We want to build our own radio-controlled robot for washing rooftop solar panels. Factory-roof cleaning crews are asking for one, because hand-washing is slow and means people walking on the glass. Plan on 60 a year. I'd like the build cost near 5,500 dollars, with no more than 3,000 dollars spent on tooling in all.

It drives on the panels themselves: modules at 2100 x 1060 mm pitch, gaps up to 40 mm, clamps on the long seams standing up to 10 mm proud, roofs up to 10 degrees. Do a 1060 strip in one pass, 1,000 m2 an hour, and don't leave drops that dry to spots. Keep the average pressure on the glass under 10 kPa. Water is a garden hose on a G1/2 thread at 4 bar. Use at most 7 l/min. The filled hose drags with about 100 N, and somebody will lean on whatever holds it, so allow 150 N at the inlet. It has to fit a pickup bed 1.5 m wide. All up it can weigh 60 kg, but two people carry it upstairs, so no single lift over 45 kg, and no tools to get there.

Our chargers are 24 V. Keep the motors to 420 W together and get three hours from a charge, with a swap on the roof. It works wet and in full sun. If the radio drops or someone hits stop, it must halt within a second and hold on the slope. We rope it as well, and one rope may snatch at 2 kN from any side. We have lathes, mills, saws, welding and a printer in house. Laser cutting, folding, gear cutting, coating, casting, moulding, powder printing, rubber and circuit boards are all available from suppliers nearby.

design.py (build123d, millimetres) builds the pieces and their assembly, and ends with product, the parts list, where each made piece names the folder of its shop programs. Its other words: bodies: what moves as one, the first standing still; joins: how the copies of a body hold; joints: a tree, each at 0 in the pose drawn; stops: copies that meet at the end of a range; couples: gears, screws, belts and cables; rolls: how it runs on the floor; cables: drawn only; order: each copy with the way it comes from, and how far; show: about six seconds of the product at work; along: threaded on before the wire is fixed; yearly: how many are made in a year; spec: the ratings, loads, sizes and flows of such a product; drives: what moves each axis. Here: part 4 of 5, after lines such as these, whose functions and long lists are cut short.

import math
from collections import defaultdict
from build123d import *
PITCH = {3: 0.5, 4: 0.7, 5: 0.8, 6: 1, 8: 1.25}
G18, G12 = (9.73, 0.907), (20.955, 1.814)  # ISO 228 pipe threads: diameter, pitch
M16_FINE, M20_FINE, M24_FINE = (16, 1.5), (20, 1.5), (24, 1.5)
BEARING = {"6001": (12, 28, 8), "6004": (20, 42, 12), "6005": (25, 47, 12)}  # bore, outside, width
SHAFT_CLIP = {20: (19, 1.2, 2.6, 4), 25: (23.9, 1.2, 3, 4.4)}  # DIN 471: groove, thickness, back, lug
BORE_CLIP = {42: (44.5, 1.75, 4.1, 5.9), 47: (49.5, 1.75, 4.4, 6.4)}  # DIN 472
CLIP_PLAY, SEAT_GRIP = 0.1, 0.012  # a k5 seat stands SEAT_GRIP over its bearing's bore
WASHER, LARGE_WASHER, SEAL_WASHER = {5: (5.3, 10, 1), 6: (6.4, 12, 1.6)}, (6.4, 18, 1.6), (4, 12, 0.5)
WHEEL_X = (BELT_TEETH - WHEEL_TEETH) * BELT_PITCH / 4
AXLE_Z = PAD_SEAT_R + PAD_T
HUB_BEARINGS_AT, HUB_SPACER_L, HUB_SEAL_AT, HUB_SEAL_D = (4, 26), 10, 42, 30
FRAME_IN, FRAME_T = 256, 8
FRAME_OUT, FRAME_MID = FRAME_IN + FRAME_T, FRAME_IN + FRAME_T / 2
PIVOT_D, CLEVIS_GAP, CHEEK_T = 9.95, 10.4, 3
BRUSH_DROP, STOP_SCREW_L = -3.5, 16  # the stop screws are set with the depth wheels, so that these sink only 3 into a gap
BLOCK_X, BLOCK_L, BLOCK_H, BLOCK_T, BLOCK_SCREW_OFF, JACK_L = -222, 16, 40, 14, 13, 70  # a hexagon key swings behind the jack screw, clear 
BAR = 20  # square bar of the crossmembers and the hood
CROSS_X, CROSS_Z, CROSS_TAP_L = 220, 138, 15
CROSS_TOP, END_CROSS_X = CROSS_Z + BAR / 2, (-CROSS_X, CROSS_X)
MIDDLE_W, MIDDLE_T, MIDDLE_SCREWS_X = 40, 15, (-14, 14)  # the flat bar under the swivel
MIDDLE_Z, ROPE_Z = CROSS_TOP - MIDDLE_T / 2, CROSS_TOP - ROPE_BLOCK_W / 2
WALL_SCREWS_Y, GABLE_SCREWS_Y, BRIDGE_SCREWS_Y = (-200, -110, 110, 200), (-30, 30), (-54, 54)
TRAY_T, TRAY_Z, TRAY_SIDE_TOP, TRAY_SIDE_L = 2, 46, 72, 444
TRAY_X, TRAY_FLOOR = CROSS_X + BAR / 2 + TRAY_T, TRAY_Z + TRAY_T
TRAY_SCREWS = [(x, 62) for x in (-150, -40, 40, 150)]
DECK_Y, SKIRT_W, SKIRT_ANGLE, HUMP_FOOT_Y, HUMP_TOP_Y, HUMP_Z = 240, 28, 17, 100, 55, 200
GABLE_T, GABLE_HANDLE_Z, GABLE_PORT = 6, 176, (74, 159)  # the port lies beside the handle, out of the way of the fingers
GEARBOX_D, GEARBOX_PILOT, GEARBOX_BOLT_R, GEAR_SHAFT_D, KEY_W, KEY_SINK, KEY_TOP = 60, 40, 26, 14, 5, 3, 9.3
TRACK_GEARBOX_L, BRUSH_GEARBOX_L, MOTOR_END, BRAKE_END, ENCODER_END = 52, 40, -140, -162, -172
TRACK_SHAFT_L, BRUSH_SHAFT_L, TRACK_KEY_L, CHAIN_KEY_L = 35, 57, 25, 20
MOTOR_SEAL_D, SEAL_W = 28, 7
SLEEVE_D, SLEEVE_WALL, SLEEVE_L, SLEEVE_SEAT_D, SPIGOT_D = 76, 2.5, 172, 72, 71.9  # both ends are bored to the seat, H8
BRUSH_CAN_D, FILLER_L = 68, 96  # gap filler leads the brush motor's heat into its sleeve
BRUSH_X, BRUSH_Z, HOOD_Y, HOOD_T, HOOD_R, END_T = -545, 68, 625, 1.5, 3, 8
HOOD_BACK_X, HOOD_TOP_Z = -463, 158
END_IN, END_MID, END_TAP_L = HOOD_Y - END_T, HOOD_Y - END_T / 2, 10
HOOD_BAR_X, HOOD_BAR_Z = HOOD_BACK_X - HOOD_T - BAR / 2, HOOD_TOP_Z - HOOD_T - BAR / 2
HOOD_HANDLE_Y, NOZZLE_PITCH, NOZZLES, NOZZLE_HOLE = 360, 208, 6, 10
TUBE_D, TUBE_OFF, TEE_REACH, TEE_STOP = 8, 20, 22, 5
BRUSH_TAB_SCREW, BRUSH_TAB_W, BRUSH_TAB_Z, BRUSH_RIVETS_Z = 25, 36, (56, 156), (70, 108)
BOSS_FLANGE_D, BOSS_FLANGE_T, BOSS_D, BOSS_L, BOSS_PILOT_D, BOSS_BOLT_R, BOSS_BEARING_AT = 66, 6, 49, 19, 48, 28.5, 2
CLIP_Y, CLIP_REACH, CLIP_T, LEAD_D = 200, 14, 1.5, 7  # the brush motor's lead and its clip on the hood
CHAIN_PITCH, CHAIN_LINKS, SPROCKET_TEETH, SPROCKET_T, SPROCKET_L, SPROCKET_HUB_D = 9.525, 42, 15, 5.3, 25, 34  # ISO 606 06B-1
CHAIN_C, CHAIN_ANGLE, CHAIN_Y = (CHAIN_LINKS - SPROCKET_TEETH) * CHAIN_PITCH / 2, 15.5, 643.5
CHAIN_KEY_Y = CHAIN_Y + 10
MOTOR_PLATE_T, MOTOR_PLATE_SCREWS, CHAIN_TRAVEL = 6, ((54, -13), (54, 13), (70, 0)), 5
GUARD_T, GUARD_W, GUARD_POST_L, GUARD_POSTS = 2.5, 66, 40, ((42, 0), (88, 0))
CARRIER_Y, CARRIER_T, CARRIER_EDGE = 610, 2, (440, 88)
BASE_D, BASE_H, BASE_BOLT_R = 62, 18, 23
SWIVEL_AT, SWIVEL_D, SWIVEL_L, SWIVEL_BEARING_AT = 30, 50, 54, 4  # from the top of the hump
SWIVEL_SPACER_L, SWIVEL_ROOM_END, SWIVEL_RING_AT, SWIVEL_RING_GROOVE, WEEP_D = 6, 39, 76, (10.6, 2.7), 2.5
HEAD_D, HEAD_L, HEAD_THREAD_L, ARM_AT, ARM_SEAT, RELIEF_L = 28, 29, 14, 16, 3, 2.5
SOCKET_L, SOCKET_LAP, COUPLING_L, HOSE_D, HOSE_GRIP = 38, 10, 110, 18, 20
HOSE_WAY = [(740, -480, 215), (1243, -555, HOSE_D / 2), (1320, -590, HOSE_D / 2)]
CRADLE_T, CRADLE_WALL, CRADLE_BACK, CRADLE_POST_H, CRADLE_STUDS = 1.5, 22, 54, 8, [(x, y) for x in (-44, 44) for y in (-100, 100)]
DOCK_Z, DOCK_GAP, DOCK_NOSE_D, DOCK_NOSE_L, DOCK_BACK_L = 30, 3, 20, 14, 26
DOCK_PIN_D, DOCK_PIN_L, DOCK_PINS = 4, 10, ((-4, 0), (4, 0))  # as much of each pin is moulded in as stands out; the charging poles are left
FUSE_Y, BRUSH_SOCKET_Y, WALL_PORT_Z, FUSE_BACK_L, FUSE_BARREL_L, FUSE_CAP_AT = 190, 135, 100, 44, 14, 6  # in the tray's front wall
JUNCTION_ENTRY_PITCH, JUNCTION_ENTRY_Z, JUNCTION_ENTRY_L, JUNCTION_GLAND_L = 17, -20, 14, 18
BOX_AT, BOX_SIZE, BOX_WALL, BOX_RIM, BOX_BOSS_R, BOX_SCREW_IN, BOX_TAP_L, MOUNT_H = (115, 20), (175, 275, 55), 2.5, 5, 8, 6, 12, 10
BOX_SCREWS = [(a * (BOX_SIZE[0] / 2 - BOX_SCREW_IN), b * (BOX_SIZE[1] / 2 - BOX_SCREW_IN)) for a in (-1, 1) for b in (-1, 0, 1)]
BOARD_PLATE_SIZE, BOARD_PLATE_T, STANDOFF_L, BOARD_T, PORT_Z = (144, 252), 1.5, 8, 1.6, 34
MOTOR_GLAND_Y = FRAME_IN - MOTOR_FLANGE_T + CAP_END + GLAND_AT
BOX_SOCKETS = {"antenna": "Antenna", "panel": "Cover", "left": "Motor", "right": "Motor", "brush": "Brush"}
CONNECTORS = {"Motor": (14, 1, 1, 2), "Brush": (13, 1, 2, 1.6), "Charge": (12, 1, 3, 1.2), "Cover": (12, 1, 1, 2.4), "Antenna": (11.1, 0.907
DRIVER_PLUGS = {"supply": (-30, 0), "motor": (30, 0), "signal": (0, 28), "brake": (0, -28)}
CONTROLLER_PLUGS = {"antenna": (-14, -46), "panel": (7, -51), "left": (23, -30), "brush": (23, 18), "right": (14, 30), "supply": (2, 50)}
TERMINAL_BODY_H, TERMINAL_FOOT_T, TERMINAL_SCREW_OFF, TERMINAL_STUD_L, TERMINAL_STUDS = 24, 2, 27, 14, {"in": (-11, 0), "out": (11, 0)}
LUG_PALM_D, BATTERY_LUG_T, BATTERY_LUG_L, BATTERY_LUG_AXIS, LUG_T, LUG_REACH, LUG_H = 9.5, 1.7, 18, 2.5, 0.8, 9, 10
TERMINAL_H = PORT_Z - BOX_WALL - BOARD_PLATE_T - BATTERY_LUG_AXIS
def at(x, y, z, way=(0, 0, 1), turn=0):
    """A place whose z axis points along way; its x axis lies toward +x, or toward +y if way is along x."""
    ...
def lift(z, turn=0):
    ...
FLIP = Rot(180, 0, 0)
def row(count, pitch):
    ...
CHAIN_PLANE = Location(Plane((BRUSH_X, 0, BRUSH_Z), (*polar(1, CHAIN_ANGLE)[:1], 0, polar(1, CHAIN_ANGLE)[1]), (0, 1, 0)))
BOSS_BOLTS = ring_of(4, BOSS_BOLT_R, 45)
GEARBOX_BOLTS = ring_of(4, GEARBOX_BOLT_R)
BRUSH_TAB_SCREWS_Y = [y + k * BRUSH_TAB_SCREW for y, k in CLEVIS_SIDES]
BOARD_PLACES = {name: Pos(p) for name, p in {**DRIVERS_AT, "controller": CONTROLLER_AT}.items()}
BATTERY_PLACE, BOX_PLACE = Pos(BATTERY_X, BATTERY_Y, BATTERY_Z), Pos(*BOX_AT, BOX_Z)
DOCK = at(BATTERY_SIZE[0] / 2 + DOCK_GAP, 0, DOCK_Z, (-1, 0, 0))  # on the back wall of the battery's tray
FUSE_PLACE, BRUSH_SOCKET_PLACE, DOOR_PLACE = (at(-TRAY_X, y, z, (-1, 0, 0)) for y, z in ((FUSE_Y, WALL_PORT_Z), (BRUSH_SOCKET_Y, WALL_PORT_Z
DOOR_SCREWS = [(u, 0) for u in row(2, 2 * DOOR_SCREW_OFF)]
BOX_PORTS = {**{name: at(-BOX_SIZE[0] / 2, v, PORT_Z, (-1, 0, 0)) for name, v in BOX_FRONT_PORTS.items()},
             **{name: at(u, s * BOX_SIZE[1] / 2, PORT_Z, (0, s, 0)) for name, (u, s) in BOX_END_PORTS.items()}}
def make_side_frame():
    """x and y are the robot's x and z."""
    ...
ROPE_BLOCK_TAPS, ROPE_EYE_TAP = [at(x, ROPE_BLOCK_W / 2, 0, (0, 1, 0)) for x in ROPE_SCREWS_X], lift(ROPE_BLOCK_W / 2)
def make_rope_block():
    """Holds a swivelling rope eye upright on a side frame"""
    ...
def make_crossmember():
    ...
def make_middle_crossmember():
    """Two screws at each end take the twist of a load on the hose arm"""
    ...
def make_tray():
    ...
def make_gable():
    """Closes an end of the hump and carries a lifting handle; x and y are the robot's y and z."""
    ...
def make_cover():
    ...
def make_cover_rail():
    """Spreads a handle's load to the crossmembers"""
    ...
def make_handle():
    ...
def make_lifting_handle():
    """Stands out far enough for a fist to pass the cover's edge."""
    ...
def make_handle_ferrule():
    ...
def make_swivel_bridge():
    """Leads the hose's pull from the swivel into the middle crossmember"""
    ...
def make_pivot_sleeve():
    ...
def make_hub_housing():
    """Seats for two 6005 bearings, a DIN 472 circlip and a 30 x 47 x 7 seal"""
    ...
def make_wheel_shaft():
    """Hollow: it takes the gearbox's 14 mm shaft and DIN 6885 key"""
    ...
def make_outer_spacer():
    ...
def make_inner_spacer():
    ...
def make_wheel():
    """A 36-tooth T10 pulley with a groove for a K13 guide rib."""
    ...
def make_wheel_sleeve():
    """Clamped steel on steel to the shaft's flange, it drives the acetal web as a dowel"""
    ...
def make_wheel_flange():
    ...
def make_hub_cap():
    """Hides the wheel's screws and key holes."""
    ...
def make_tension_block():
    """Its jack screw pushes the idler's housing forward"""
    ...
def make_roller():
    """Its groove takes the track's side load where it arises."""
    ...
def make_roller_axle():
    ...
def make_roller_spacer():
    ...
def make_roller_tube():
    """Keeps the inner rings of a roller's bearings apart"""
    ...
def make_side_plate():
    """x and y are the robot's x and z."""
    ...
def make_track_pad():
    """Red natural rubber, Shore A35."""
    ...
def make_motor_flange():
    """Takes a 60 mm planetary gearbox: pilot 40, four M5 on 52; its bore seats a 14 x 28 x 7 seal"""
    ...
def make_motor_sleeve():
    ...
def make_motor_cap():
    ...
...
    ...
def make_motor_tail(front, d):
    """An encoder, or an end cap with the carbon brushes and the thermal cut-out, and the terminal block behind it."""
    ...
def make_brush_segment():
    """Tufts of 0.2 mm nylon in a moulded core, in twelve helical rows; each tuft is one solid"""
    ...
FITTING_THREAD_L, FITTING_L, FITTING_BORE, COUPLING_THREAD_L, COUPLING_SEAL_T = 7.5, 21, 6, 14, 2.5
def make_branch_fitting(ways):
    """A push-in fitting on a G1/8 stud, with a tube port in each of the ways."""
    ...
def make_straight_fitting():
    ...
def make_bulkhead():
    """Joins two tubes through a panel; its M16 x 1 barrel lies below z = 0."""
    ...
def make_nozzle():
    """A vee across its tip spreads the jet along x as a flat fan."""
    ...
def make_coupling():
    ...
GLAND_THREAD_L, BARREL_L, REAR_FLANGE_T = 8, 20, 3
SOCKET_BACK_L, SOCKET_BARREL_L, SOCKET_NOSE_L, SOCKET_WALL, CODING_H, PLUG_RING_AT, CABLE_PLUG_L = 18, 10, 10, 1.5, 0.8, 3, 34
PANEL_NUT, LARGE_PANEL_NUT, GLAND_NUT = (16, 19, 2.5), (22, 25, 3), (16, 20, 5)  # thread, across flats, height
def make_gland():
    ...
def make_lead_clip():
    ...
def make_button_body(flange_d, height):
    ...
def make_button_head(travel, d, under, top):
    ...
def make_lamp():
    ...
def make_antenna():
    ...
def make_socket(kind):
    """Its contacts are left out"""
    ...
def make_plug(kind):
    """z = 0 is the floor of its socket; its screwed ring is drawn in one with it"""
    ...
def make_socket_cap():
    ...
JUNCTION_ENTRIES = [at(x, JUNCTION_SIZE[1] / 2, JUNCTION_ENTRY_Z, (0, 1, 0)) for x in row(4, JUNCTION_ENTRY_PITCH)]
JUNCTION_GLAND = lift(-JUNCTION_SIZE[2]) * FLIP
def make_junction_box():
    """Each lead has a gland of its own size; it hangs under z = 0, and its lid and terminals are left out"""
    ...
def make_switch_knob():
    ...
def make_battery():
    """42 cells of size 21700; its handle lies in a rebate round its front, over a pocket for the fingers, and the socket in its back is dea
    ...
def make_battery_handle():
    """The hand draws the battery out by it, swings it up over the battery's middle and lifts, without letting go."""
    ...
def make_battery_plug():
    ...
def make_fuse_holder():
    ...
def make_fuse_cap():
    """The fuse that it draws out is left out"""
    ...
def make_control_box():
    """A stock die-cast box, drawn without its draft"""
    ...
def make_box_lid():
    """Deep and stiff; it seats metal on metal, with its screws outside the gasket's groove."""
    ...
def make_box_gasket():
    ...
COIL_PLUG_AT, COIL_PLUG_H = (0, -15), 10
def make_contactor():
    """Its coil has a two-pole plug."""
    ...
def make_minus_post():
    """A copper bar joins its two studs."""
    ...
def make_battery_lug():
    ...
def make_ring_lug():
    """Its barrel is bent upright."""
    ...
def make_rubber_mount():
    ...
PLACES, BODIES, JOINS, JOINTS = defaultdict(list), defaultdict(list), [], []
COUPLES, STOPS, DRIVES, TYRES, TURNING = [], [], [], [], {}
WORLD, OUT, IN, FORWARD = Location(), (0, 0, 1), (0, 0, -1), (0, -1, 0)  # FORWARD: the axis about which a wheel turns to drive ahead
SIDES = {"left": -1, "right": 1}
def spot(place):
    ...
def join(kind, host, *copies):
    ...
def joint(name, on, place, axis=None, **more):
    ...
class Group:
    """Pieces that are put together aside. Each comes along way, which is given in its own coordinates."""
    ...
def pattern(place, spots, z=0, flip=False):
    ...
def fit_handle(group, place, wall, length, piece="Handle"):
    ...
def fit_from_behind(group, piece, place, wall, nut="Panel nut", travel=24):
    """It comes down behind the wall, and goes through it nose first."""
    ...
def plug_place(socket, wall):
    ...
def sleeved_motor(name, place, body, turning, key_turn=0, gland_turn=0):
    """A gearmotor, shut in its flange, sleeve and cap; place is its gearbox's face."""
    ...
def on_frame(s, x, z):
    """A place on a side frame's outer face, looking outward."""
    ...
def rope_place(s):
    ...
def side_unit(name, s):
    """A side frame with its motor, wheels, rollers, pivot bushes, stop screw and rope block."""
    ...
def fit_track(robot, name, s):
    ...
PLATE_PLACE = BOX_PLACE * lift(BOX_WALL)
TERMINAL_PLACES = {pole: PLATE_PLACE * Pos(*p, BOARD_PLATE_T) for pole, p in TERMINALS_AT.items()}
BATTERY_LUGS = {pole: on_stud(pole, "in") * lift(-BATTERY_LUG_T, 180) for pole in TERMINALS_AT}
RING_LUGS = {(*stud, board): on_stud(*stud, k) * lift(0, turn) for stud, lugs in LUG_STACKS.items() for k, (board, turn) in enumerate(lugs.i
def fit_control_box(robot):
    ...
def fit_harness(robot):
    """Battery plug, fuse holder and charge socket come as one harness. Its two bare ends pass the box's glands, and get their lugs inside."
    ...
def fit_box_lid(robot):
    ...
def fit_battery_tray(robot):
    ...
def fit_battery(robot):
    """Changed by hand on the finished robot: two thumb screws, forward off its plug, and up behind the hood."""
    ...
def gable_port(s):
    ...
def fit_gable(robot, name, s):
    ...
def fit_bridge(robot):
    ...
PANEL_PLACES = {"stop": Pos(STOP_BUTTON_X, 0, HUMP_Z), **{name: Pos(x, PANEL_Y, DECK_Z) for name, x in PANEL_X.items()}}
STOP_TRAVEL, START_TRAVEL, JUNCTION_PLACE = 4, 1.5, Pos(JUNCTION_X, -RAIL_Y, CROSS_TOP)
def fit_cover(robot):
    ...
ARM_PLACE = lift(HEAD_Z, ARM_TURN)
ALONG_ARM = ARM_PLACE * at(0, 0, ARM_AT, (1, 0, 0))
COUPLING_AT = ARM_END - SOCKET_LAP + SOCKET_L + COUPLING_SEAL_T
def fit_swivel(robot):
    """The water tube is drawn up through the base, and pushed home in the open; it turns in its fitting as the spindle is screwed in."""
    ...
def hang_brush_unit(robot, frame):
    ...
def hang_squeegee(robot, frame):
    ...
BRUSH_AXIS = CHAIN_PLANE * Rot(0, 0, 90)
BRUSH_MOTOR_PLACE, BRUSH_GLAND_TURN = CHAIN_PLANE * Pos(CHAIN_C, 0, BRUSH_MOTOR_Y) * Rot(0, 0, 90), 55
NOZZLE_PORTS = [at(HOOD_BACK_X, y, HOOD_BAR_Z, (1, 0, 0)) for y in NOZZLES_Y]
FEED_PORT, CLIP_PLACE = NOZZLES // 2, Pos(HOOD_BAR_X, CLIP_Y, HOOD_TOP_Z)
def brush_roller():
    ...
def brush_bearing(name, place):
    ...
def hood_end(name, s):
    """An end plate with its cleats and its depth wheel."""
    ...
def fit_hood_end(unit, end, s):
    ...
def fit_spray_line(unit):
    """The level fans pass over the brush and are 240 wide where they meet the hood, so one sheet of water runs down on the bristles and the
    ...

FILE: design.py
def fit_chain_drive(unit, stub):
    drive, face, turning = Group("brush drive", "brush arm"), CHAIN_PLANE * lift(HOOD_Y + MOTOR_PLATE_T), joint("brush motor", "brush arm", BRUSH_MOTOR_PLACE)
    half_tooth = -180 / SPROCKET_TEETH
    drive.put("Motor plate", CHAIN_PLANE * lift(HOOD_Y))
    motor, by = sleeved_motor("brush", BRUSH_MOTOR_PLACE, "brush arm", turning, half_tooth, BRUSH_GLAND_TURN)
    drive.take(motor, CHAIN_PLANE, IN, 60)
    drive.put("Screw M5x16", *pattern(face, BRUSH_MOTOR_BOLTS), travel=50)
    drive.put("Guard post", *pattern(face, GUARD_POSTS), travel=50)
    unit.take(drive, CHAIN_PLANE, travel=250)
    unit.put("Washer M6", *pattern(face, MOTOR_PLATE_SCREWS), travel=60)
    unit.put("Button screw M6x16", *pattern(face, MOTOR_PLATE_SCREWS, WASHER[6][2]), travel=60)  # a key reaches them between the chain's runs
    join("press", stub, unit.put(f"Key 5x5x{CHAIN_KEY_L}", BRUSH_AXIS * lift(CHAIN_KEY_Y), way=(1, 0, 0), travel=10, body="brush"))
    sprockets = []
    for body, place in (("brush", BRUSH_AXIS * lift(CHAIN_Y)), (turning, BRUSH_MOTOR_PLACE * lift(CHAIN_Y - BRUSH_MOTOR_Y, half_tooth))):
        sprockets.append(unit.put("Sprocket", place, body=body))
        unit.put("Set screw M5x8", place * at(SPROCKET_HUB_D / 2, 0, SET_SCREW_AT, (1, 0, 0)), travel=15, body=body)
    # The chain is laid round its sprockets and closed by a connecting link, drawn like the other links
    COUPLES.append({"follows": "brush", "drive": turning, "between": sprockets, "belt": unit.lay("wound", "Chain", CHAIN_PLANE * lift(CHAIN_Y))[0]})
    DRIVES.append({"joint": turning, "by": by, "rated": 4.3, "peak": 7, "speed": 2200})
    unit.put("Chain guard", face * lift(GUARD_POST_L), travel=50)
    unit.put("Button screw M5x12", *pattern(face, GUARD_POSTS, GUARD_POST_L + GUARD_T), travel=15)

def brush_unit():
    unit = Group("brush unit", "brush arm")
    unit.put("Hood", WORLD)
    unit.put("Hood bar", Pos(HOOD_BAR_X, 0, HOOD_BAR_Z), way=(-0.3, 0, -1), travel=170)
    for piece in ("Brush cheek", "Brush cheek mirrored"):
        unit.put(piece, *[Pos(0, s * FRAME_MID) for s in SIDES.values()], way=(1, 0, 0), travel=20)
    unit.put("Button screw M5x12", *[at(HOOD_BACK_X + CHEEK_T, y, HOOD_BAR_Z, (1, 0, 0)) for y in BRUSH_TAB_SCREWS_Y], travel=20)
    unit.put("Hood rivet", *[at(HOOD_BACK_X + CHEEK_T, y, z, (1, 0, 0)) for y in BRUSH_TAB_SCREWS_Y for z in BRUSH_RIVETS_Z], travel=20)
    for s in SIDES.values():
        fit_handle(unit, at(HOOD_BAR_X, s * HOOD_HANDLE_Y, HOOD_TOP_Z, turn=90), HOOD_T + BAR, 30)
    unit.put("Lead clip", CLIP_PLACE, travel=15)
    unit.put("Button screw M5x12", CLIP_PLACE * lift(CLIP_T), travel=15)
    fit_spray_line(unit)
    fit_hood_end(unit, hood_end("left", -1), -1)
    roller, stub = brush_roller()
    unit.take(roller, WORLD, (0, 1, 0), 2 * HOOD_Y + 50)
    end, inside, outside = hood_end("right", 1), at(BRUSH_X, END_IN, BRUSH_Z, (0, -1, 0)), at(BRUSH_X, -HOOD_Y, BRUSH_Z, (0, -1, 0))
    bearing, ring = brush_bearing("right", inside)
    join("press", stub, ring)
    end.take(bearing, inside, travel=50)
    end.put("Screw M4x12", *pattern(inside, BOSS_BOLTS, BOSS_FLANGE_T), travel=50)
    fit_hood_end(unit, end, 1)
    bearing, ring = brush_bearing("left", outside)
    join("press", "Idle stub-1", ring)
    unit.take(bearing, outside, travel=30)
    unit.put("Screw M4x12", *pattern(outside, BOSS_BOLTS, BOSS_FLANGE_T), travel=30)
    unit.put("Shaft circlip 20", outside * lift(BOSS_BEARING_AT + BEARING["6004"][2]), travel=15, body="brush")
    fit_chain_drive(unit, stub)
    return unit


def whole_robot():
    robot = Group("robot")
    tray = robot.put("Tray", WORLD)
    join("press", tray, *robot.put("Clinch nut M5", *pattern(DOOR_PLACE, DOOR_SCREWS, -TRAY_T, flip=True), travel=10))
    fit_battery_tray(robot)
    fit_control_box(robot)
    fit_harness(robot)
    fit_box_lid(robot)
    fit_from_behind(robot, "Brush socket", BRUSH_SOCKET_PLACE, TRAY_T)
    robot.put("Crossmember", *[Pos(x, 0, CROSS_Z) for x in END_CROSS_X])
    robot.put("Button screw M5x12", *[at(s * TRAY_X, y, CROSS_Z, (s, 0, 0)) for s in (-1, 1) for y in WALL_SCREWS_Y], travel=16)
    frames = []
    for name, s in SIDES.items():
        side, frame = side_unit(name, s)
        frames.append(frame)
        robot.take(side, WORLD)
        robot.steer((0, 33 * s, 0), (60, 0, 0), (0, 220 * s, 0))  # the motor's lead and plug go forward through the tray's window
        if s < 0:
            robot.put("Middle crossmember", lift(MIDDLE_Z))
        robot.put("Screw M8x20", *[on_frame(s, x, CROSS_Z) for x in END_CROSS_X], travel=140)
        robot.put("Screw M6x20", *[on_frame(s, x, MIDDLE_Z) for x in MIDDLE_SCREWS_X], travel=140)
        eye = rope_place(s) * ROPE_EYE_TAP
        robot.unit(eye, {"Rope eye screw": "chassis", "Rope eye": joint(name + " rope eye", "chassis", eye, slack=True)}, travel=25)
        robot.put("Screw M5x10", *[on_frame(s, *p) * lift(-FRAME_T - TRAY_T) * FLIP for p in TRAY_SCREWS], travel=15)
    for name, kind in BOX_SOCKETS.items():
        robot.put(kind + " plug", plug_place(BOX_PLACE * BOX_PORTS[name], BOX_WALL), travel=15)
        if name == "brush":  # it comes down ahead of the middle crossmember
            robot.steer((-50, 0, 0), (0, 0, 80))
    fit_gable(robot, "front", -1)
    fit_gable(robot, "rear", 1)
    fit_from_behind(robot, "Charge socket", gable_port(1), GABLE_T)
    fit_bridge(robot)
    hang_brush_unit(robot, frames[0])
    hang_squeegee(robot, frames[0])
    robot.put("Brush plug", plug_place(BRUSH_SOCKET_PLACE, TRAY_T), travel=20)
    robot.put("Socket cap", plug_place(gable_port(1), GABLE_T), travel=20)
    for name, s in SIDES.items():
        fit_track(robot, name, s)
    fit_cover(robot)
    fit_swivel(robot)
    fit_battery(robot)
    return robot.steps


# ================================================================ cables and hoses
def cable(d, colour, corners, bodies=("chassis",), bend=3.5):
    """A cable along straight runs between corners; the bodies that carry it share its points evenly."""
    points, radius = [Vector(c) for c in corners], bend * d
    ways = [(b - a).normalized() for a, b in zip(points, points[1:])]
    through = [(points[0], ways[0])]
    for corner, before, after in zip(points[1:], ways, ways[1:]):
        back = radius * math.tan(math.radians(before.get_angle(after) / 2))
        through += [(corner - before * back, before), (corner + after * back, after)]
    through.append((points[-1], ways[-1]))
    return {"d": d, "finish": colour, "through": [[bodies[k * len(bodies) // len(through)], [round(v, 2) for v in p], [round(v, 4) for v in w]] for k, (p, w) in enumerate(through)]}


def level(point, z):
    return point[0], point[1], z


def jumper(d, colour, start, end, z):
    return cable(d, colour, [start, level(start, z), level(end, z), end])


def board_plug(board, plug, du=0, dv=0):
    u, v = (CONTROLLER_PLUGS if board == "controller" else DRIVER_PLUGS)[plug]
    return spot(PLATE_PLACE * BOARD_PLACES[board] * Pos(u + du, v + dv, STANDOFF_L + BOARD_T))


def lug_top(*lug):
    return spot(RING_LUGS[lug] * Pos(LUG_REACH, 0, LUG_H))


def box_port(name, out, aside=(0, 0)):
    """A point on the axis of one of the box's glands or sockets, so far outside its wall."""
    return spot(BOX_PLACE * BOX_PORTS[name] * Pos(*aside, out))


RED_LEAD, BLACK_LEAD, GREY_LEAD, BLUE_TUBE = "red rubber", "black rubber", "grey rubber", "#3f8fd8 plastic"
BOX_SOCKET_BACK, BOX_PLUG_END = -BOX_WALL - SOCKET_BACK_L, SOCKET_BARREL_L + CABLE_PLUG_L - BOX_WALL


def battery_leads():
    plus, minus, charge = (spot(BATTERY_PLACE * DOCK * Pos(*p, -CRADLE_T - DOCK_BACK_L)) for p in ((5, 0), (0, 5), (0, -5)))
    fuse_in, fuse_out = (spot(FUSE_PLACE * Pos(u, 0, -TRAY_T - FUSE_BACK_L)) for u in (-5, 5))
    socket, lug = gable_port(1) * lift(-GABLE_T - SOCKET_BACK_L), {pole: spot(place * Pos(BATTERY_LUG_L, 0, BATTERY_LUG_AXIS)) for pole, place in BATTERY_LUGS.items()}
    return [cable(4.5, RED_LEAD, [plus, (-50, *plus[1:]), (-65, 60, 60), (-115, 130, 60), (-150, *fuse_in[1:]), fuse_in]),
            cable(4.5, RED_LEAD, [fuse_out, (-135, *fuse_out[1:]), (-85, 125, 70), box_port("plus", 60), lug["plus"]]),
            cable(4.5, BLACK_LEAD, [minus, (-25, *minus[1:]), (-25, 10, 58), (-40, 60, 58), box_port("minus", 60), lug["minus"]]),
            cable(5, BLACK_LEAD, [charge, (5, *charge[1:]), (5, -30, 120), (60, 0, 147), spot(socket * lift(-35)), spot(socket)])]  # it climbs between the middle crossmember and the box's lid


def box_leads():
    supply, coil = [board_plug("controller", "supply", u) for u in row(5, 5)], spot(TERMINAL_PLACES["plus"] * Pos(*COIL_PLUG_AT, TERMINAL_BODY_H + COIL_PLUG_H))
    leads = [jumper(3, BLACK_LEAD, lug_top("minus", "in", "controller"), supply[0], 118), jumper(3, RED_LEAD, lug_top("plus", "in", "controller"), supply[1], 113),
             jumper(3, GREY_LEAD, coil, supply[2], 109), jumper(3, RED_LEAD, lug_top("plus", "out", "controller"), supply[4], 113)]
    for name, (plus_z, minus_z, signal_z, aside) in {"left": (113, 120, 98, 5), "right": (116.5, 112.5, 103, 0), "brush": (113, 120, 98, 0)}.items():
        leads += [jumper(3, RED_LEAD, lug_top("plus", "out", name), board_plug(name, "supply", 0, 2.5), plus_z),
                  jumper(3, BLACK_LEAD, lug_top("minus", "out", name), board_plug(name, "supply", 0, -2.5), minus_z),
                  jumper(4, GREY_LEAD, board_plug("controller", name, 0, aside), board_plug(name, "signal"), signal_z)]
    for name in SIDES:
        motor, brake, (power, thin) = board_plug(name, "motor"), board_plug(name, "brake", 6), [box_port(name, BOX_SOCKET_BACK, (2, v)) for v in (2.5, -2.5)]
        leads += [cable(4, BLACK_LEAD, [motor, level(motor, power[2]), box_port(name, BOX_SOCKET_BACK - 12, (2, 2.5)), power]),
                  cable(3, GREY_LEAD, [brake, level(brake, thin[2]), thin])]
    for name, d in (("panel", 3), ("antenna", 2.5)):
        plug, socket = board_plug("controller", name), box_port(name, BOX_SOCKET_BACK)
        leads.append(cable(d, GREY_LEAD, [plug, level(plug, socket[2]), (socket[0], plug[1], socket[2]), socket] if name == "panel" else [plug, level(plug, socket[2]), socket]))
    plug, socket = board_plug("brush", "motor"), box_port("brush", BOX_SOCKET_BACK)
    return leads + [cable(5, RED_LEAD, [plug, level(plug, 116), (165, socket[1], 116), (100, socket[1], 116), box_port("brush", BOX_SOCKET_BACK - 15), socket])]


def cover_leads():
    """The loops of the last two let the cover rise by 200, so that a hand reaches their plugs."""
    leads = []
    for name, entry in zip(("switch", "start", "stop", "lamp"), JUNCTION_ENTRIES):
        back, mouth = spot(PANEL_PLACES[name] * lift(-BARREL_L)), JUNCTION_PLACE * entry * lift(JUNCTION_ENTRY_L)
        leads.append(cable(3, GREY_LEAD, [back, level(back, spot(mouth)[2]), spot(mouth * lift(10)), spot(mouth)]))
    gland, back, turn = spot(JUNCTION_PLACE * JUNCTION_GLAND * lift(JUNCTION_GLAND_L)), spot(PANEL_PLACES["antenna"] * lift(-BARREL_L)), box_port("panel", 90)
    return leads + [cable(6, GREY_LEAD, [gland, level(gland, 55), (-40, -235, 55), (-40, *turn[1:]), turn, box_port("panel", BOX_PLUG_END)]),
                    cable(4, BLACK_LEAD, [back, level(back, 120), (back[0], -215, 112), (0, -215, 105), (0, -178, 100), box_port("antenna", 60), box_port("antenna", BOX_PLUG_END)])]


def motor_leads():
    leads, behind_box = [], BOX_AT[0] + BOX_SIZE[0] / 2 + 9
    for name, s in SIDES.items():
        terminal, turn = (WHEEL_X - TERMINAL_HALF, s * MOTOR_GLAND_Y, AXLE_Z), box_port(name, BOX_PLUG_END + 30)
        leads.append(cable(LEAD_D, BLACK_LEAD, [terminal, (behind_box, *terminal[1:]), (behind_box, turn[1], AXLE_Z), turn, box_port(name, BOX_PLUG_END)]))
    socket, plug = BRUSH_SOCKET_PLACE * lift(-TRAY_T - SOCKET_BACK_L), plug_place(BRUSH_SOCKET_PLACE, TRAY_T) * lift(CABLE_PLUG_L)
    lead, (clip_x, _, clip_z) = BRUSH_MOTOR_PLACE * lift(LEAD_AT, BRUSH_GLAND_TURN), spot(CLIP_PLACE * Pos(CLIP_REACH, 0, LEAD_D / 2 + CLIP_T + 0.2))
    return leads + [
        cable(LEAD_D, RED_LEAD, [box_port("brush", BOX_PLUG_END), box_port("brush", BOX_PLUG_END + 25), (-115, 85, 110), spot(socket * lift(-25)), spot(socket)]),
        cable(LEAD_D, RED_LEAD, [spot(plug), spot(plug * lift(45)), (-390, 120, 190), (clip_x, 150, clip_z), (clip_x, 320, clip_z), spot(lead * Pos(-100, 0)), spot(lead * Pos(-TERMINAL_HALF, 0))],
              ("chassis", *["brush arm"] * 3))]


def water_tubes():
    """The loop in the first lets the swivel's end of it be drawn 150 out of the hump."""
    union, feed, over_bar = gable_port(-1), NOZZLE_PORTS[FEED_PORT] * lift(TUBE_OFF), CROSS_TOP + TUBE_D / 2 + 0.5
    return [cable(TUBE_D, BLUE_TUBE, [(0, 0, HUMP_Z - 3), (0, 0, over_bar), (-60, 0, over_bar), (-60, 175, 130), (-125, 175, 130), spot(union * lift(-85)), spot(union * lift(-4))], bend=3.3),
            cable(TUBE_D, BLUE_TUBE, [spot(union), spot(union * lift(60)), (-325, 100, 95), spot(feed * lift(60)), spot(feed * lift(TEE_STOP))], ("chassis", "brush arm")),
            cable(HOSE_D, BLACK_LEAD, [spot(ALONG_ARM * lift(COUPLING_AT + COUPLING_L - HOSE_GRIP)), spot(ARM_PLACE * Pos(660, 0, ARM_AT)), *HOSE_WAY], ("swivel",), 10)]


# ================================================================ the product
ALU, STEEL, RUBBER, BLACK, WHITE, BLUE = "aluminium", "stainless steel", "black rubber", "black plastic", "#f1f1ef paint", "#1c3a9a plastic"
BAR_ALLOY, SHEET_ALLOY, TURNED_STEEL = "aluminium 6061-T6", "aluminium 5052-H32", "stainless steel 303"
TRACK_UNIT = "planetary gear motor 60 mm, 24 V, 120 W, 50:1, 60 rpm, 15 N m, with brake and encoder"
BRUSH_UNIT = "planetary gear motor, 60 mm gearbox on a 68 mm neodymium motor, 24 V, 180 W, 10:1, 370 rpm, 4.3 N m, with stainless shaft and 120 C thermal cut-out in series"
STOP_UNIT = "latching mushroom stop button M16 x 1, normally closed, 24 V 3 A, IP67, with potted lead"
START_UNIT = "push button M16 x 1, normally open, 24 V 2 A, IP67, with potted lead"
SWITCH_UNIT = "rotary switch M16 x 1, on and off, 24 V 3 A, IP67, with potted lead"
DOCK_UNIT = "rear-mounted blind-mate battery plug M22 x 1, 2 poles of 50 A and 2 for charging, keyed, IP67, with moulded leads"
BATTERY_UNIT = "slide-in lithium-ion battery pack 24 V 30 Ah, 720 Wh, with folding handle, protection board, thermistor and fused charge poles, 40 A, IP67"
EYE_UNIT = "swivel hoist ring M8, 400 kg in any direction, stainless"
CONNECTOR_RATINGS = {"Motor": "circular M14, one key, 2 poles of 16 A and 6 of 3 A", "Brush": "circular M13, two keys, 2 poles of 20 A", "Charge": "circular M12, T-coded, 12 A",
                     "Cover": "circular M12, A-coded, 8 poles of 2 A", "Antenna": "coaxial TNC, 50 ohm"}
STANDARDS = {"Screw": "ISO4762", "Button screw": "ISO7380", "Sunk screw": "ISO10642", "Set screw": "ISO4026", "Bolt": "ISO4017", "Lock nut": "ISO10511", "Washer": "ISO7089",
             "Clinch nut": "CLINCH", "Standoff": "STANDOFF", "Stud": "STUD"}


def thread(male, d, pitch, start, end):
    return {"male": male, "d": d, "pitch": pitch, "from": [0, 0, start], "to": [0, 0, end]}


def tap(d, place, depth):
    return {"male": False, "d": d, "pitch": PITCH[d], "from": spot(place), "to": spot(place * lift(-depth))}


def made(name, material, finish, *threads):
    return {name: {"folder": name.lower().replace(" ", "_"), "material": material, "finish": finish, **({"threads": list(threads)} if threads else {})}}


def bought(what, material, finish, grams, *threads, **more):
    return {"bought": what, "material": material, "finish": finish, "grams": grams, **({"threads": list(threads)} if threads else {}), **more}


def standard_parts():
    """Fasteners in A2, bearings and circlips, by their names."""
    parts = {}
    for name in PLACES:
        kind, _, size = name.rpartition(" ")
        if kind in STANDARDS:
            parts[name] = {"bought": f"{STANDARDS[kind]} {size}", "material": "stainless steel A2", "finish": STEEL}
        elif kind.startswith("Bearing"):
            parts[name] = {"bought": f"BEARING {kind.split()[1]} 2RS", "material": "stainless steel", "finish": STEEL}
        elif kind.endswith("circlip"):
            norm, (groove, thick, back, _) = (471, SHAFT_CLIP[int(size)]) if kind.startswith("Shaft") else (472, BORE_CLIP[int(size)])
            parts[name] = bought(f"{kind.lower()} DIN {norm} {size} x {thick}, groove {groove} x {thick + CLIP_PLAY:g}, stainless", "stainless spring steel", STEEL, round(0.022 * groove * thick * back, 1), flexible=True)
    return parts


def connectors():
    parts = {}
    for kind, (d, pitch, *_) in CONNECTORS.items():
        what, (material, finish, grams) = CONNECTOR_RATINGS[kind], ("brass", "nickel", (25, 30)) if kind == "Antenna" else ("PA6", BLACK, (10, 16))
        barrel, nose = thread(True, PANEL_NUT[0], 1, 0, SOCKET_BARREL_L), thread(True, d, pitch, SOCKET_BARREL_L, SOCKET_BARREL_L + SOCKET_NOSE_L)
        ring = thread(False, d, pitch, PLUG_RING_AT, SOCKET_NOSE_L)
        parts[kind + " socket"] = bought(f"rear-mounted panel socket M16 x 1, {what}, IP67, with potted lead", material, finish, grams[0], barrel, nose)
        if kind == "Charge":
            parts["Socket cap"] = bought("screwed cap for an M12 panel socket, IP67", material, finish, 3, ring)
        else:
            parts[kind + " plug"] = bought(f"cable plug with screwed ring, {what}, IP67", material, finish, grams[1], ring)
    return parts


def placed(name, piece):
    return [place * piece for place in PLACES[name]]


ORDER = whole_robot()
GEARBOX_TAPS = [tap(5, Pos(p), GEARBOX_TAP_L) for p in GEARBOX_BOLTS]
BRANCH_THREAD, BARREL_THREAD = thread(True, *G18, 0, -FITTING_THREAD_L), thread(True, PANEL_NUT[0], 1, 0, 6 - BARREL_L)
STUD_THREADS = [tap(5, Pos(*p, TERMINAL_H + TERMINAL_STUD_L), TERMINAL_STUD_L) | {"male": True} for p in TERMINAL_STUDS.values()]

if __name__ == "__main__":
    assembly = Compound(children=[
        *placed("Side frame", make_side_frame()),  # Side frame
        *placed("Rope block", make_rope_block()),  # Rope block
        *placed("Crossmember", make_crossmember()),  # Crossmember
        *placed("Middle crossmember", make_middle_crossmember()),  # Middle crossmember
        *placed("Tray", make_tray()),  # Tray
        *placed("Gable", make_gable()),  # Gable
        *placed("Cover", make_cover()),  # Cover
        *placed("Cover rail", make_cover_rail()),  # Cover rail
        *placed("Handle", make_handle()),  # Handle
        *placed("Lifting handle", make_lifting_handle()),  # Lifting handle
        *placed("Handle ferrule", make_handle_ferrule()),  # Handle ferrule
        *placed("Swivel bridge", make_swivel_bridge()),  # Swivel bridge
        *placed("Pivot sleeve", make_pivot_sleeve()),  # Pivot sleeve
        *placed("Hub housing", make_hub_housing()),  # Hub housing
        *placed("Wheel shaft", make_wheel_shaft()),  # Wheel shaft
        *placed("Outer spacer", make_outer_spacer()),  # Outer spacer
        *placed("Inner spacer", make_inner_spacer()),  # Inner spacer
        *placed("Wheel", make_wheel()),  # Wheel
        *placed("Wheel sleeve", make_wheel_sleeve()),  # Wheel sleeve
        *placed("Wheel flange", make_wheel_flange()),  # Wheel flange
        *placed("Hub cap", make_hub_cap()),  # Hub cap
        *placed("Tension block", make_tension_block()),  # Tension block
        *placed("Roller", make_roller()),  # Roller
        *placed("Roller axle", make_roller_axle()),  # Roller axle
        *placed("Roller spacer", make_roller_spacer()),  # Roller spacer
        *placed("Roller tube", make_roller_tube()),  # Roller tube
        *placed("Side plate", make_side_plate()),  # Side plate
        *placed("Track pad", make_track_pad()),  # Track pad
        *placed("Motor flange", make_motor_flange()),  # Motor flange
        *placed("Motor sleeve", make_motor_sleeve()),  # Motor sleeve
        *placed("Motor cap", make_motor_cap()),  # Motor cap
        *placed("Hood", make_hood()),  # Hood
        *placed("Hood bar", make_hood_bar()),  # Hood bar
        *placed("End plate", make_end_plate()),  # End plate
        *placed("Hood cleat", make_hood_cleat()),  # Hood cleat
        *placed("Brush cheek", make_brush_cheek()),  # Brush cheek
        *placed("Brush cheek mirrored", make_brush_cheek_mirrored()),  # Brush cheek mirrored
        *placed("Brush housing", make_brush_housing()),  # Brush housing
        *placed("Brush tube", make_brush_tube()),  # Brush tube
        *placed("Idle stub", make_idle_stub()),  # Idle stub
        *placed("Drive stub", make_drive_stub()),  # Drive stub
        *placed("Motor plate", make_motor_plate()),  # Motor plate
        *placed("Chain guard", make_chain_guard()),  # Chain guard
        *placed("Depth wheel", make_depth_wheel()),  # Depth wheel
        *placed("Depth wheel bush", make_depth_wheel_bush()),  # Depth wheel bush
        *placed("Depth wheel hanger", make_depth_wheel_hanger()),  # Depth wheel hanger
        *placed("Squeegee carrier", make_squeegee_carrier()),  # Squeegee carrier
        *placed("Squeegee blade", make_squeegee_blade()),  # Squeegee blade
        *placed("Clamp strip", make_clamp_strip()),  # Clamp strip
        *placed("Squeegee cheek", make_squeegee_cheek()),  # Squeegee cheek
        *placed("Squeegee cheek mirrored", make_squeegee_cheek_mirrored()),  # Squeegee cheek mirrored
        *placed("Swivel base", make_swivel_base()),  # Swivel base
        *placed("Swivel spindle", make_swivel_spindle()),  # Swivel spindle
        *placed("Swivel inner spacer", make_swivel_inner_spacer()),  # Swivel inner spacer
        *placed("Swivel outer spacer", make_swivel_outer_spacer()),  # Swivel outer spacer
        *placed("Swivel body", make_swivel_body()),  # Swivel body
        *placed("Arm head", make_arm_head()),  # Arm head
        *placed("Arm tube", make_arm_tube()),  # Arm tube
        *placed("Arm sleeve", make_arm_sleeve()),  # Arm sleeve
        *placed("Arm socket", make_arm_socket()),  # Arm socket
        *placed("Battery tray", make_battery_tray()),  # Battery tray
        *placed("Battery door", make_battery_door()),  # Battery door
        *placed("Battery pad", make_battery_pad()),  # Battery pad
        *placed("Control box", make_control_box()),  # Control box
        *placed("Box lid", make_box_lid()),  # Box lid
        *placed("Box gasket", make_box_gasket()),  # Box gasket
        *placed("Board plate", make_board_plate()),  # Board plate
        *placed("Driver board", make_driver_board()),  # Driver board
        *placed("Controller board", make_controller_board()),  # Controller board
        *placed("Cap O-ring", make_o_ring(67, 3)),  # Cap O-ring
        *placed("Swivel O-ring", make_o_ring(10.5, 2)),  # Swivel O-ring
        *placed("Large washer M6", make_ring(*LARGE_WASHER)),  # Large washer M6
        *placed("Guard post", make_guard_post()),  # Guard post
        *placed("Thumb screw", make_thumb_screw()),  # Thumb screw
        *placed("Jack screw", make_cap_screw(6, JACK_L)),  # Jack screw
        *placed("Stop screw", make_set_screw(4, STOP_SCREW_L)),  # Stop screw
        *placed("Rope eye screw", make_rope_eye_screw()),  # Rope eye screw
        *placed("Rope eye", make_rope_eye()),  # Rope eye
        *placed("Ball lock pin", make_ball_lock_pin()),  # Ball lock pin

        *placed("Tray spacer", make_ring(4.3, 8, CRADLE_POST_H)),  # Tray spacer
        *placed("Hood rivet", make_blind_rivet(HOOD_T + CHEEK_T)),  # Hood rivet
        *placed("Carrier rivet", make_blind_rivet(CARRIER_T + CHEEK_T)),  # Carrier rivet
        *placed("Key 5x5x20", make_key(CHAIN_KEY_L)),  # Key 5x5x20
        *placed("Key 5x5x25", make_key(TRACK_KEY_L)),  # Key 5x5x25
        *placed("Shaft circlip 20", make_shaft_clip(20)),  # Shaft circlip 20
        *placed("Shaft circlip 25", make_shaft_clip(25)),  # Shaft circlip 25
        *placed("Bore circlip 42", make_bore_clip(42)),  # Bore circlip 42
        *placed("Bore circlip 47", make_bore_clip(47)),  # Bore circlip 47
        *placed("Pivot bush", make_pivot_bush()),  # Pivot bush
        *placed("Shaft seal", make_shaft_seal(HUB_SEAL_D, BEARING["6005"][1])),  # Shaft seal
        *placed("Motor seal", make_shaft_seal(GEAR_SHAFT_D, MOTOR_SEAL_D)),  # Motor seal
        *placed("Belt", make_belt()),  # Belt
        *placed("Sprocket", make_sprocket()),  # Sprocket
        *placed("Chain", make_chain()),  # Chain
        *placed("Track gearbox", make_gearbox(TRACK_GEARBOX_L)),  # Track gearbox
        *placed("Track motor", make_track_motor()),  # Track motor
        *placed("Brake", make_brake()),  # Brake
        *placed("Encoder", make_motor_tail(BRAKE_END, 36)),  # Encoder
        *placed("Track gearbox shaft", make_gearbox_shaft(TRACK_SHAFT_L, TRACK_KEY_AT, TRACK_KEY_L)),  # Track gearbox shaft
        *placed("Brush gearbox", make_gearbox(BRUSH_GEARBOX_L)),  # Brush gearbox
        *placed("Brush motor", make_brush_motor()),  # Brush motor
        *placed("Brush motor end cap", make_motor_tail(MOTOR_END, MOTOR_TAIL_D)),  # Brush motor end cap
        *placed("Brush gearbox shaft", make_gearbox_shaft(BRUSH_SHAFT_L, CHAIN_KEY_Y - BRUSH_MOTOR_Y, CHAIN_KEY_L)),  # Brush gearbox shaft
        *placed("Gap filler", make_ring(BRUSH_CAN_D, SLEEVE_D - 2 * SLEEVE_WALL, FILLER_L)),  # Gap filler
        *placed("Brush segment", make_brush_segment()),  # Brush segment
        *placed("Elbow fitting", make_branch_fitting([(1, 0, 0)])),  # Elbow fitting
        *placed("Tee fitting", make_branch_fitting([(1, 0, 0), (-1, 0, 0)])),  # Tee fitting
        *placed("Feed fitting", make_branch_fitting([(1, 0, 0), (-1, 0, 0), OUT])),  # Feed fitting
        *placed("Straight fitting", make_straight_fitting()),  # Straight fitting
        *placed("Spray tube", make_ring(5.5, TUBE_D, NOZZLE_PITCH - 2 * TEE_STOP)),  # Spray tube
        *placed("Nozzle", make_nozzle()),  # Nozzle
        *placed("Sealing washer", make_ring(*SEAL_WASHER)),  # Sealing washer
        *placed("Shaft plug", make_shaft_plug()),  # Shaft plug
        *placed("Lead clip", make_lead_clip()),  # Lead clip
        *placed("Coupling seal", make_ring(21.2, 28, COUPLING_SEAL_T)),  # Coupling seal
        *placed("Hose coupling", make_coupling()),  # Hose coupling
        *placed("Cable gland", make_gland()),  # Cable gland
        *placed("Gland nut", make_nut(*GLAND_NUT)),  # Gland nut
        *placed("Bulkhead union", make_bulkhead()),  # Bulkhead union
        *placed("Panel nut", make_nut(*PANEL_NUT)),  # Panel nut
        *placed("Large panel nut", make_nut(*LARGE_PANEL_NUT)),  # Large panel nut
        *placed("Stop button", make_button_body(22, 4)),  # Stop button
        *placed("Stop button head", make_button_head(STOP_TRAVEL, 34, 4 + STOP_TRAVEL, 17)),  # Stop button head
        *placed("Start button", make_button_body(19, 8)),  # Start button
        *placed("Start button head", make_button_head(START_TRAVEL, 15, 8 + START_TRAVEL, 14)),  # Start button head
        *placed("Main switch", make_button_body(19, 7)),  # Main switch
        *placed("Main switch knob", make_switch_knob()),  # Main switch knob
        *placed("Lamp", make_lamp()),  # Lamp
        *placed("Antenna", make_antenna()),  # Antenna
        *placed("Junction box", make_junction_box()),  # Junction box
        *placed("Motor socket", make_socket("Motor")),  # Motor socket
        *placed("Motor plug", make_plug("Motor")),  # Motor plug
        *placed("Brush socket", make_socket("Brush")),  # Brush socket
        *placed("Brush plug", make_plug("Brush")),  # Brush plug
        *placed("Cover socket", make_socket("Cover")),  # Cover socket
        *placed("Cover plug", make_plug("Cover")),  # Cover plug
        *placed("Antenna socket", make_socket("Antenna")),  # Antenna socket
        *placed("Antenna plug", make_plug("Antenna")),  # Antenna plug
        *placed("Charge socket", make_socket("Charge")),  # Charge socket
        *placed("Socket cap", make_socket_cap()),  # Socket cap
        *placed("Battery", make_battery()),  # Battery
        *placed("Battery handle", make_battery_handle()),  # Battery handle
        *placed("Battery plug", make_battery_plug()),  # Battery plug
        *placed("Battery plug pin", make_stud(DOCK_PIN_D, 2 * DOCK_PIN_L)),  # Battery plug pin
        *placed("Fuse holder", make_fuse_holder()),  # Fuse holder
        *placed("Fuse cap", make_fuse_cap()),  # Fuse cap
        *placed("Contactor", make_contactor()),  # Contactor
        *placed("Minus post", make_minus_post()),  # Minus post
        *placed("Battery lug", make_battery_lug()),  # Battery lug
        *placed("Ring lug", make_ring_lug()),  # Ring lug
        *placed("Rubber mount", make_rubber_mount()),  # Rubber mount
        *placed("Bearing 6001 inner ring", make_inner_ring("6001")),  # Bearing 6001 inner ring
        *placed("Bearing 6001 outer ring", make_outer_ring("6001")),  # Bearing 6001 outer ring
        *placed("Bearing 6004 inner ring", make_inner_ring("6004")),  # Bearing 6004 inner ring
        *placed("Bearing 6004 outer ring", make_outer_ring("6004")),  # Bearing 6004 outer ring
        *placed("Bearing 6005 inner ring", make_inner_ring("6005")),  # Bearing 6005 inner ring
        *placed("Bearing 6005 outer ring", make_outer_ring("6005")),  # Bearing 6005 outer ring
        *placed("Screw M3x6", make_cap_screw(3, 6)),  # Screw M3x6
        *placed("Screw M4x8", make_cap_screw(4, 8)),  # Screw M4x8
        *placed("Screw M4x10", make_cap_screw(4, 10)),  # Screw M4x10
        *placed("Screw M4x12", make_cap_screw(4, 12)),  # Screw M4x12
        *placed("Screw M4x16", make_cap_screw(4, 16)),  # Screw M4x16
        *placed("Screw M5x10", make_cap_screw(5, 10)),  # Screw M5x10
        *placed("Screw M5x16", make_cap_screw(5, 16)),  # Screw M5x16
        *placed("Screw M5x20", make_cap_screw(5, 20)),  # Screw M5x20
        *placed("Screw M5x30", make_cap_screw(5, 30)),  # Screw M5x30
        *placed("Screw M6x16", make_cap_screw(6, 16)),  # Screw M6x16
        *placed("Screw M6x20", make_cap_screw(6, 20)),  # Screw M6x20
        *placed("Screw M6x25", make_cap_screw(6, 25)),  # Screw M6x25
        *placed("Screw M6x30", make_cap_screw(6, 30)),  # Screw M6x30
        *placed("Screw M6x40", make_cap_screw(6, 40)),  # Screw M6x40
        *placed("Screw M6x65", make_cap_screw(6, 65)),  # Screw M6x65
        *placed("Screw M8x20", make_cap_screw(8, 20)),  # Screw M8x20
        *placed("Button screw M3x8", make_button_screw(3, 8)),  # Button screw M3x8
        *placed("Button screw M4x10", make_button_screw(4, 10)),  # Button screw M4x10
        *placed("Button screw M4x16", make_button_screw(4, 16)),  # Button screw M4x16
        *placed("Button screw M5x12", make_button_screw(5, 12)),  # Button screw M5x12
        *placed("Button screw M6x16", make_button_screw(6, 16)),  # Button screw M6x16
        *placed("Button screw M6x20", make_button_screw(6, 20)),  # Button screw M6x20
        *placed("Button screw M6x25", make_button_screw(6, 25)),  # Button screw M6x25
        *placed("Sunk screw M3x10", make_sunk_screw(3, 10)),  # Sunk screw M3x10
        *placed("Sunk screw M4x12", make_sunk_screw(4, 12)),  # Sunk screw M4x12
        *placed("Set screw M5x8", make_set_screw(5, 8)),  # Set screw M5x8
        *placed("Bolt M5x25", make_bolt(5, 25)),  # Bolt M5x25
        *placed("Bolt M6x16", make_bolt(6, 16)),  # Bolt M6x16
        *placed("Lock nut M4", make_lock_nut(4)),  # Lock nut M4
        *placed("Lock nut M5", make_lock_nut(5)),  # Lock nut M5
        *placed("Lock nut M6", make_lock_nut(6)),  # Lock nut M6
        *placed("Washer M5", make_ring(*WASHER[5])),  # Washer M5
        *placed("Washer M6", make_ring(*WASHER[6])),  # Washer M6
        *placed("Clinch nut M5", make_clinch_nut(5, 8.7)),  # Clinch nut M5
        *placed("Standoff M3x8", make_ring(3, 4.2, STANDOFF_L)),  # Standoff M3x8
        *placed("Stud M4x10", make_stud(4, 10)),  # Stud M4x10
        *placed("Stud M4x16", make_stud(4, 16)),  # Stud M4x16
        *placed("Stud M4x20", make_stud(4, 20)),  # Stud M4x20
    ])

product = {
    "name": "Tracked solar-panel washing robot",
    "yearly": 60,
    "pieces": {
        **made("Side frame", BAR_ALLOY, ALU),
        **made("Rope block", BAR_ALLOY, ALU),
        **made("Crossmember", BAR_ALLOY, ALU),
        **made("Middle crossmember", BAR_ALLOY, ALU),
        **made("Tray", SHEET_ALLOY, ALU),
        **made("Gable", BAR_ALLOY, ALU),
        **made("Cover", SHEET_ALLOY, WHITE),
        **made("Cover rail", BAR_ALLOY, ALU),
        **made("Handle", "stainless steel 304", STEEL),
        **made("Lifting handle", "stainless steel 304", STEEL),
        **made("Handle ferrule", TURNED_STEEL, STEEL),
        **made("Swivel bridge", SHEET_ALLOY, ALU),
        **made("Pivot sleeve", TURNED_STEEL, STEEL),
        **made("Hub housing", BAR_ALLOY, ALU),
        **made("Wheel shaft", TURNED_STEEL, STEEL),
        **made("Outer spacer", BAR_ALLOY, ALU),
        **made("Inner spacer", TURNED_STEEL, STEEL),
        **made("Wheel", "acetal (POM)", BLUE),
        **made("Wheel sleeve", TURNED_STEEL, STEEL),
        **made("Wheel flange", BAR_ALLOY, ALU),
        **made("Hub cap", "acetal (POM)", BLUE),
        **made("Tension block", BAR_ALLOY, ALU),
        **made("Roller", "acetal (POM)", BLUE),
        **made("Roller axle", BAR_ALLOY, ALU),
        **made("Roller spacer", TURNED_STEEL, STEEL),
        **made("Roller tube", BAR_ALLOY, ALU),
        **made("Side plate", BAR_ALLOY, ALU),
        **made("Track pad", "rubber NR", "#8f2c33 rubber"),
        **made("Motor flange", BAR_ALLOY, ALU),
        **made("Motor sleeve", BAR_ALLOY, ALU),
        **made("Motor cap", "acetal (POM)", BLUE),
        **made("Hood", SHEET_ALLOY, ALU),
        **made("Hood bar", BAR_ALLOY, ALU),
        **made("End plate", BAR_ALLOY, ALU),
        **made("Hood cleat", "aluminium 6063-T6", ALU),
        **made("Brush cheek", SHEET_ALLOY, ALU),
        **made("Brush cheek mirrored", SHEET_ALLOY, ALU),
        **made("Brush housing", BAR_ALLOY, ALU),
        **made("Brush tube", "aluminium 6063-T6", ALU),
        **made("Idle stub", TURNED_STEEL, STEEL),
        **made("Drive stub", TURNED_STEEL, STEEL),
        **made("Motor plate", BAR_ALLOY, ALU),
        **made("Chain guard", "PA12", "grey plastic"),
        **made("Depth wheel", "acetal (POM)", BLACK),
        **made("Depth wheel bush", TURNED_STEEL, STEEL),
        **made("Depth wheel hanger", BAR_ALLOY, ALU),
        **made("Squeegee carrier", SHEET_ALLOY, WHITE),
        **made("Squeegee blade", "rubber EPDM", "#8b8f94 rubber"),
        **made("Clamp strip", "stainless steel 304", STEEL),
        **made("Squeegee cheek", SHEET_ALLOY, ALU),
        **made("Squeegee cheek mirrored", SHEET_ALLOY, ALU),
        **made("Swivel base", BAR_ALLOY, ALU, thread(False, *M20_FINE, 0, BASE_H)),
        **made("Swivel spindle", TURNED_STEEL, STEEL, thread(True, *M20_FINE, 0, BASE_H - RELIEF_L)),
        **made("Swivel inner spacer", TURNED_STEEL, STEEL),
        **made("Swivel outer spacer", BAR_ALLOY, ALU),
        **made("Swivel body", BAR_ALLOY, ALU, thread(False, *M24_FINE, SWIVEL_L, SWIVEL_ROOM_END)),
        **made("Arm head", "stainless steel 304", STEEL, thread(True, *M24_FINE, -RELIEF_L, -HEAD_THREAD_L)),
        **made("Arm tube", "stainless steel 304", STEEL),
        **made("Arm sleeve", "stainless steel 304", STEEL),
        **made("Arm socket", "stainless steel 304", STEEL),
        **made("Battery tray", SHEET_ALLOY, ALU),
        **made("Battery door", SHEET_ALLOY, ALU),
        **made("Battery pad", "foam", RUBBER),
        **made("Board plate", SHEET_ALLOY, ALU),
        **made("Driver board", "FR4", "green plastic"),
        **made("Controller board", "FR4", "green plastic"),
        "Control box": bought("die-cast aluminium enclosure 275 x 175 x 55, IP66, drilled by its maker", "aluminium", "light grey paint", 700, *[tap(4, Pos(*p, BOX_SIZE[2]), BOX_TAP_L) for p in BOX_SCREWS]),
        "Box lid": bought("lid of the die-cast enclosure 275 x 175, IP66", "aluminium", "light grey paint", 430),
        "Box gasket": bought("gasket of the die-cast enclosure 275 x 175, silicone", "silicone rubber", RUBBER, 4),
        "Cap O-ring": {"bought": "ORING 67x3", "material": "rubber NBR", "finish": RUBBER},
        "Swivel O-ring": {"bought": "ORING 10.5x2", "material": "rubber NBR", "finish": RUBBER},
        "Large washer M6": bought("large washer ISO7093 M6, 18 x 1.6, stainless", "stainless steel", STEEL, 2.8),
        "Guard post": bought("male-female hexagon standoff M5 x 40 + 6, 8 across flats", "stainless steel", STEEL, 16, thread(True, 5, PITCH[5], 0, -MOTOR_PLATE_T), thread(False, 5, PITCH[5], GUARD_POST_L, GUARD_POST_L - 12)),
        "Thumb screw": bought("knurled thumb screw DIN 464 M5 x 8, stainless", "stainless steel", STEEL, 15, thread(True, 5, PITCH[5], 0, -8)),
        "Jack screw": bought("hexagon socket screw M6 x 70, threaded to the head, with a nylon locking patch, stainless A2", "stainless steel", STEEL, 15, thread(True, 6, PITCH[6], 0, -JACK_L)),
        "Stop screw": bought("headless hexagon socket screw M4 x 16, flat point, with a nylon locking patch, stainless A2", "stainless steel", STEEL, 1.2, thread(True, 4, PITCH[4], 0, -STOP_SCREW_L)),
        "Rope eye screw": bought(EYE_UNIT, "stainless steel", STEEL, 45, thread(True, 8, PITCH[8], 0, -EYE_THREAD_L)),
        "Rope eye": bought(EYE_UNIT, "stainless steel", STEEL, 125),
        "Ball lock pin": bought("ball lock pin 10 x 17 with push button, stainless", "stainless steel", STEEL, 50),
        "Tray spacer": bought("round spacer 4.3 x 8 x 8, aluminium", "aluminium", ALU, 0.8),
        "Hood rivet": bought("blind rivet ISO 15977 4 x 8, dome head, for a grip of 4.5", "aluminium", ALU, 0.7, set=True),
        "Carrier rivet": bought("blind rivet ISO 15977 4 x 10, dome head, for a grip of 5", "aluminium", ALU, 0.8, set=True),
        "Key 5x5x20": bought("parallel key DIN 6885 A, 5 x 5 x 20, stainless", "stainless steel", STEEL, 3.7),
        "Key 5x5x25": bought("parallel key DIN 6885 A, 5 x 5 x 25, stainless", "stainless steel", STEEL, 4.7),
        "Pivot bush": bought("flanged plain bush 10 x 12 x 5, flange 18, plastic", "filled pa6 with solid lubricant", "dark grey plastic", 0.5),
        "Shaft seal": bought("rotary shaft seal 30 x 47 x 7, type AS, nbr", "rubber", RUBBER, 16),
        "Motor seal": bought("rotary shaft seal 14 x 28 x 7, type AS, nbr", "rubber", RUBBER, 6),
        "Belt": bought("timing belt 85 T10 1540 with K13 guide, polyurethane with steel cords, 40 pad seats", "TPU", "#5a2a2e rubber", 1030, flexible=True),
        "Sprocket": bought("sprocket 06B-1, 15 teeth, bore 14, keyway 5, stainless", "stainless steel", STEEL, 170, tap(5, at(SPROCKET_HUB_D / 2, 0, SET_SCREW_AT, (1, 0, 0)), SPROCKET_HUB_D / 2 - KEY_TOP)),
        "Chain": bought("roller chain 06B-1, simplex, 42 pitches, stainless", "stainless steel", STEEL, 165),
        "Track gearbox": bought(TRACK_UNIT, "steel", "steel", 780, *GEARBOX_TAPS),
        "Track motor": bought(TRACK_UNIT, "steel", "black paint", 1100),
        "Brake": bought(TRACK_UNIT, "steel", "zinc steel", 240),
        "Encoder": bought(TRACK_UNIT, "PA6", BLACK, 25),
        "Track gearbox shaft": bought(TRACK_UNIT, "steel", "steel", 65),
        "Brush gearbox": bought(BRUSH_UNIT, "steel", "steel", 580, *GEARBOX_TAPS),
        "Brush motor": bought(BRUSH_UNIT, "steel", "black paint", 1730),
        "Brush motor end cap": bought(BRUSH_UNIT, "PA6", BLACK, 90),
        "Brush gearbox shaft": bought(BRUSH_UNIT, "stainless steel", STEEL, 90),
        "Gap filler": bought("two-part silicone thermal gap filler, 2 W/mK, 31 ml", "silicone rubber", "grey rubber", 80),
        "Brush segment": bought("roller brush segment 136 x 96, soft nylon bristles, 30 mm square bore", "PA6", "#2b2d33 plastic", 150),
        "Elbow fitting": bought("swivelling push-in elbow G1/8 with sealant on its thread, 8 mm tube, for water, 10 bar", "brass", "nickel", 16, BRANCH_THREAD),
        "Tee fitting": bought("swivelling push-in branch tee G1/8 with sealant on its thread, black body on a brass stud, 8 mm tube, for water, 10 bar", "brass", BLACK, 22, BRANCH_THREAD),
        "Feed fitting": bought("swivelling push-in cross G1/8 with sealant on its thread, black body on a brass stud, three 8 mm tubes, for water, 10 bar", "brass", BLACK, 28, BRANCH_THREAD),
        "Straight fitting": bought("push-in fitting G1/8, 8 mm tube, round body, for water, 10 bar", "brass", "nickel", 15, thread(True, *G18, 0, -6)),
        "Spray tube": bought("polyurethane tube 8 x 5.5, 10 bar", "TPU", "#3f8fd8 plastic", 6.5, tube=TUBE_D, flexible=True),
        "Nozzle": bought("flat-fan nozzle G1/8, 120 degrees, 0.8 l/min at 3 bar", "brass", "brass", 12, thread(True, *G18, 0, -6)),
        "Sealing washer": bought("nylon sealing washer for M4, 4 x 12 x 0.5", "PA6", "white plastic", 0.1),
        "Shaft plug": bought("end cap seal 20 x 4, nbr on a steel cup", "rubber", RUBBER, 2),
        "Lead clip": bought("P-clip for 7 mm cable, 12 wide, M5 hole", "PA6", BLACK, 1),
        "Coupling seal": bought("nylon sealing washer for G1/2, 21.2 x 28 x 2.5", "PA6", "white plastic", 0.7),
        "Hose coupling": bought("quick coupling for 1/2 inch garden hose with G1/2 nipple and strainer, 10 bar", "brass", "#b9a48c paint", 230, thread(True, *G12, 0, -COUPLING_THREAD_L)),
        "Cable gland": bought("cable gland M16 x 1.5 without locknut, for 4 to 8 mm cable, IP68", "PA6", BLACK, 7, thread(True, *M16_FINE, 0, -GLAND_THREAD_L)),
        "Gland nut": bought("gland locknut M16x1.5, hexagon 20, 5 thick", "PA6", BLACK, 1, thread(False, *M16_FINE, 0, GLAND_NUT[2])),
        "Bulkhead union": bought("push-in bulkhead union M16 x 1, 8 mm tube, for water, 10 bar", "brass", "nickel", 30, BARREL_THREAD),
        "Panel nut": bought("thin panel nut M16x1, hexagon 19, 2.5 thick, brass", "brass", "nickel", 2.4, thread(False, PANEL_NUT[0], 1, 0, PANEL_NUT[2])),
        "Large panel nut": bought("thin panel nut M22x1, hexagon 25, 3 thick, brass", "brass", "nickel", 4, thread(False, LARGE_PANEL_NUT[0], 1, 0, LARGE_PANEL_NUT[2])),
        "Stop button": bought(STOP_UNIT, "PA6", BLACK, 14, BARREL_THREAD),
        "Stop button head": bought(STOP_UNIT, "PA6", "#8e181d plastic", 8),
        "Start button": bought(START_UNIT, "stainless steel", STEEL, 14, BARREL_THREAD),
        "Start button head": bought(START_UNIT, "PA6", BLACK, 3),
        "Main switch": bought(SWITCH_UNIT, "PA6", BLACK, 14, BARREL_THREAD),
        "Main switch knob": bought(SWITCH_UNIT, "aluminium", ALU, 8),
        "Lamp": bought("LED signal lamp M16 x 1, 24 V, 20 mA, IP67, with potted lead", "PC", "#33403a plastic", 8, BARREL_THREAD),
        "Antenna": bought("dome antenna 915 MHz, M16 x 1, IP67, with coaxial lead", "ABS", "dark grey plastic", 15, BARREL_THREAD),
        "Junction box": bought("junction box 76 x 30 x 28 with 8 spring terminals, four M8 glands for 3 mm leads and one M12 for a 6 mm cable, IP68", "PC", "grey plastic", 55),
        **connectors(),
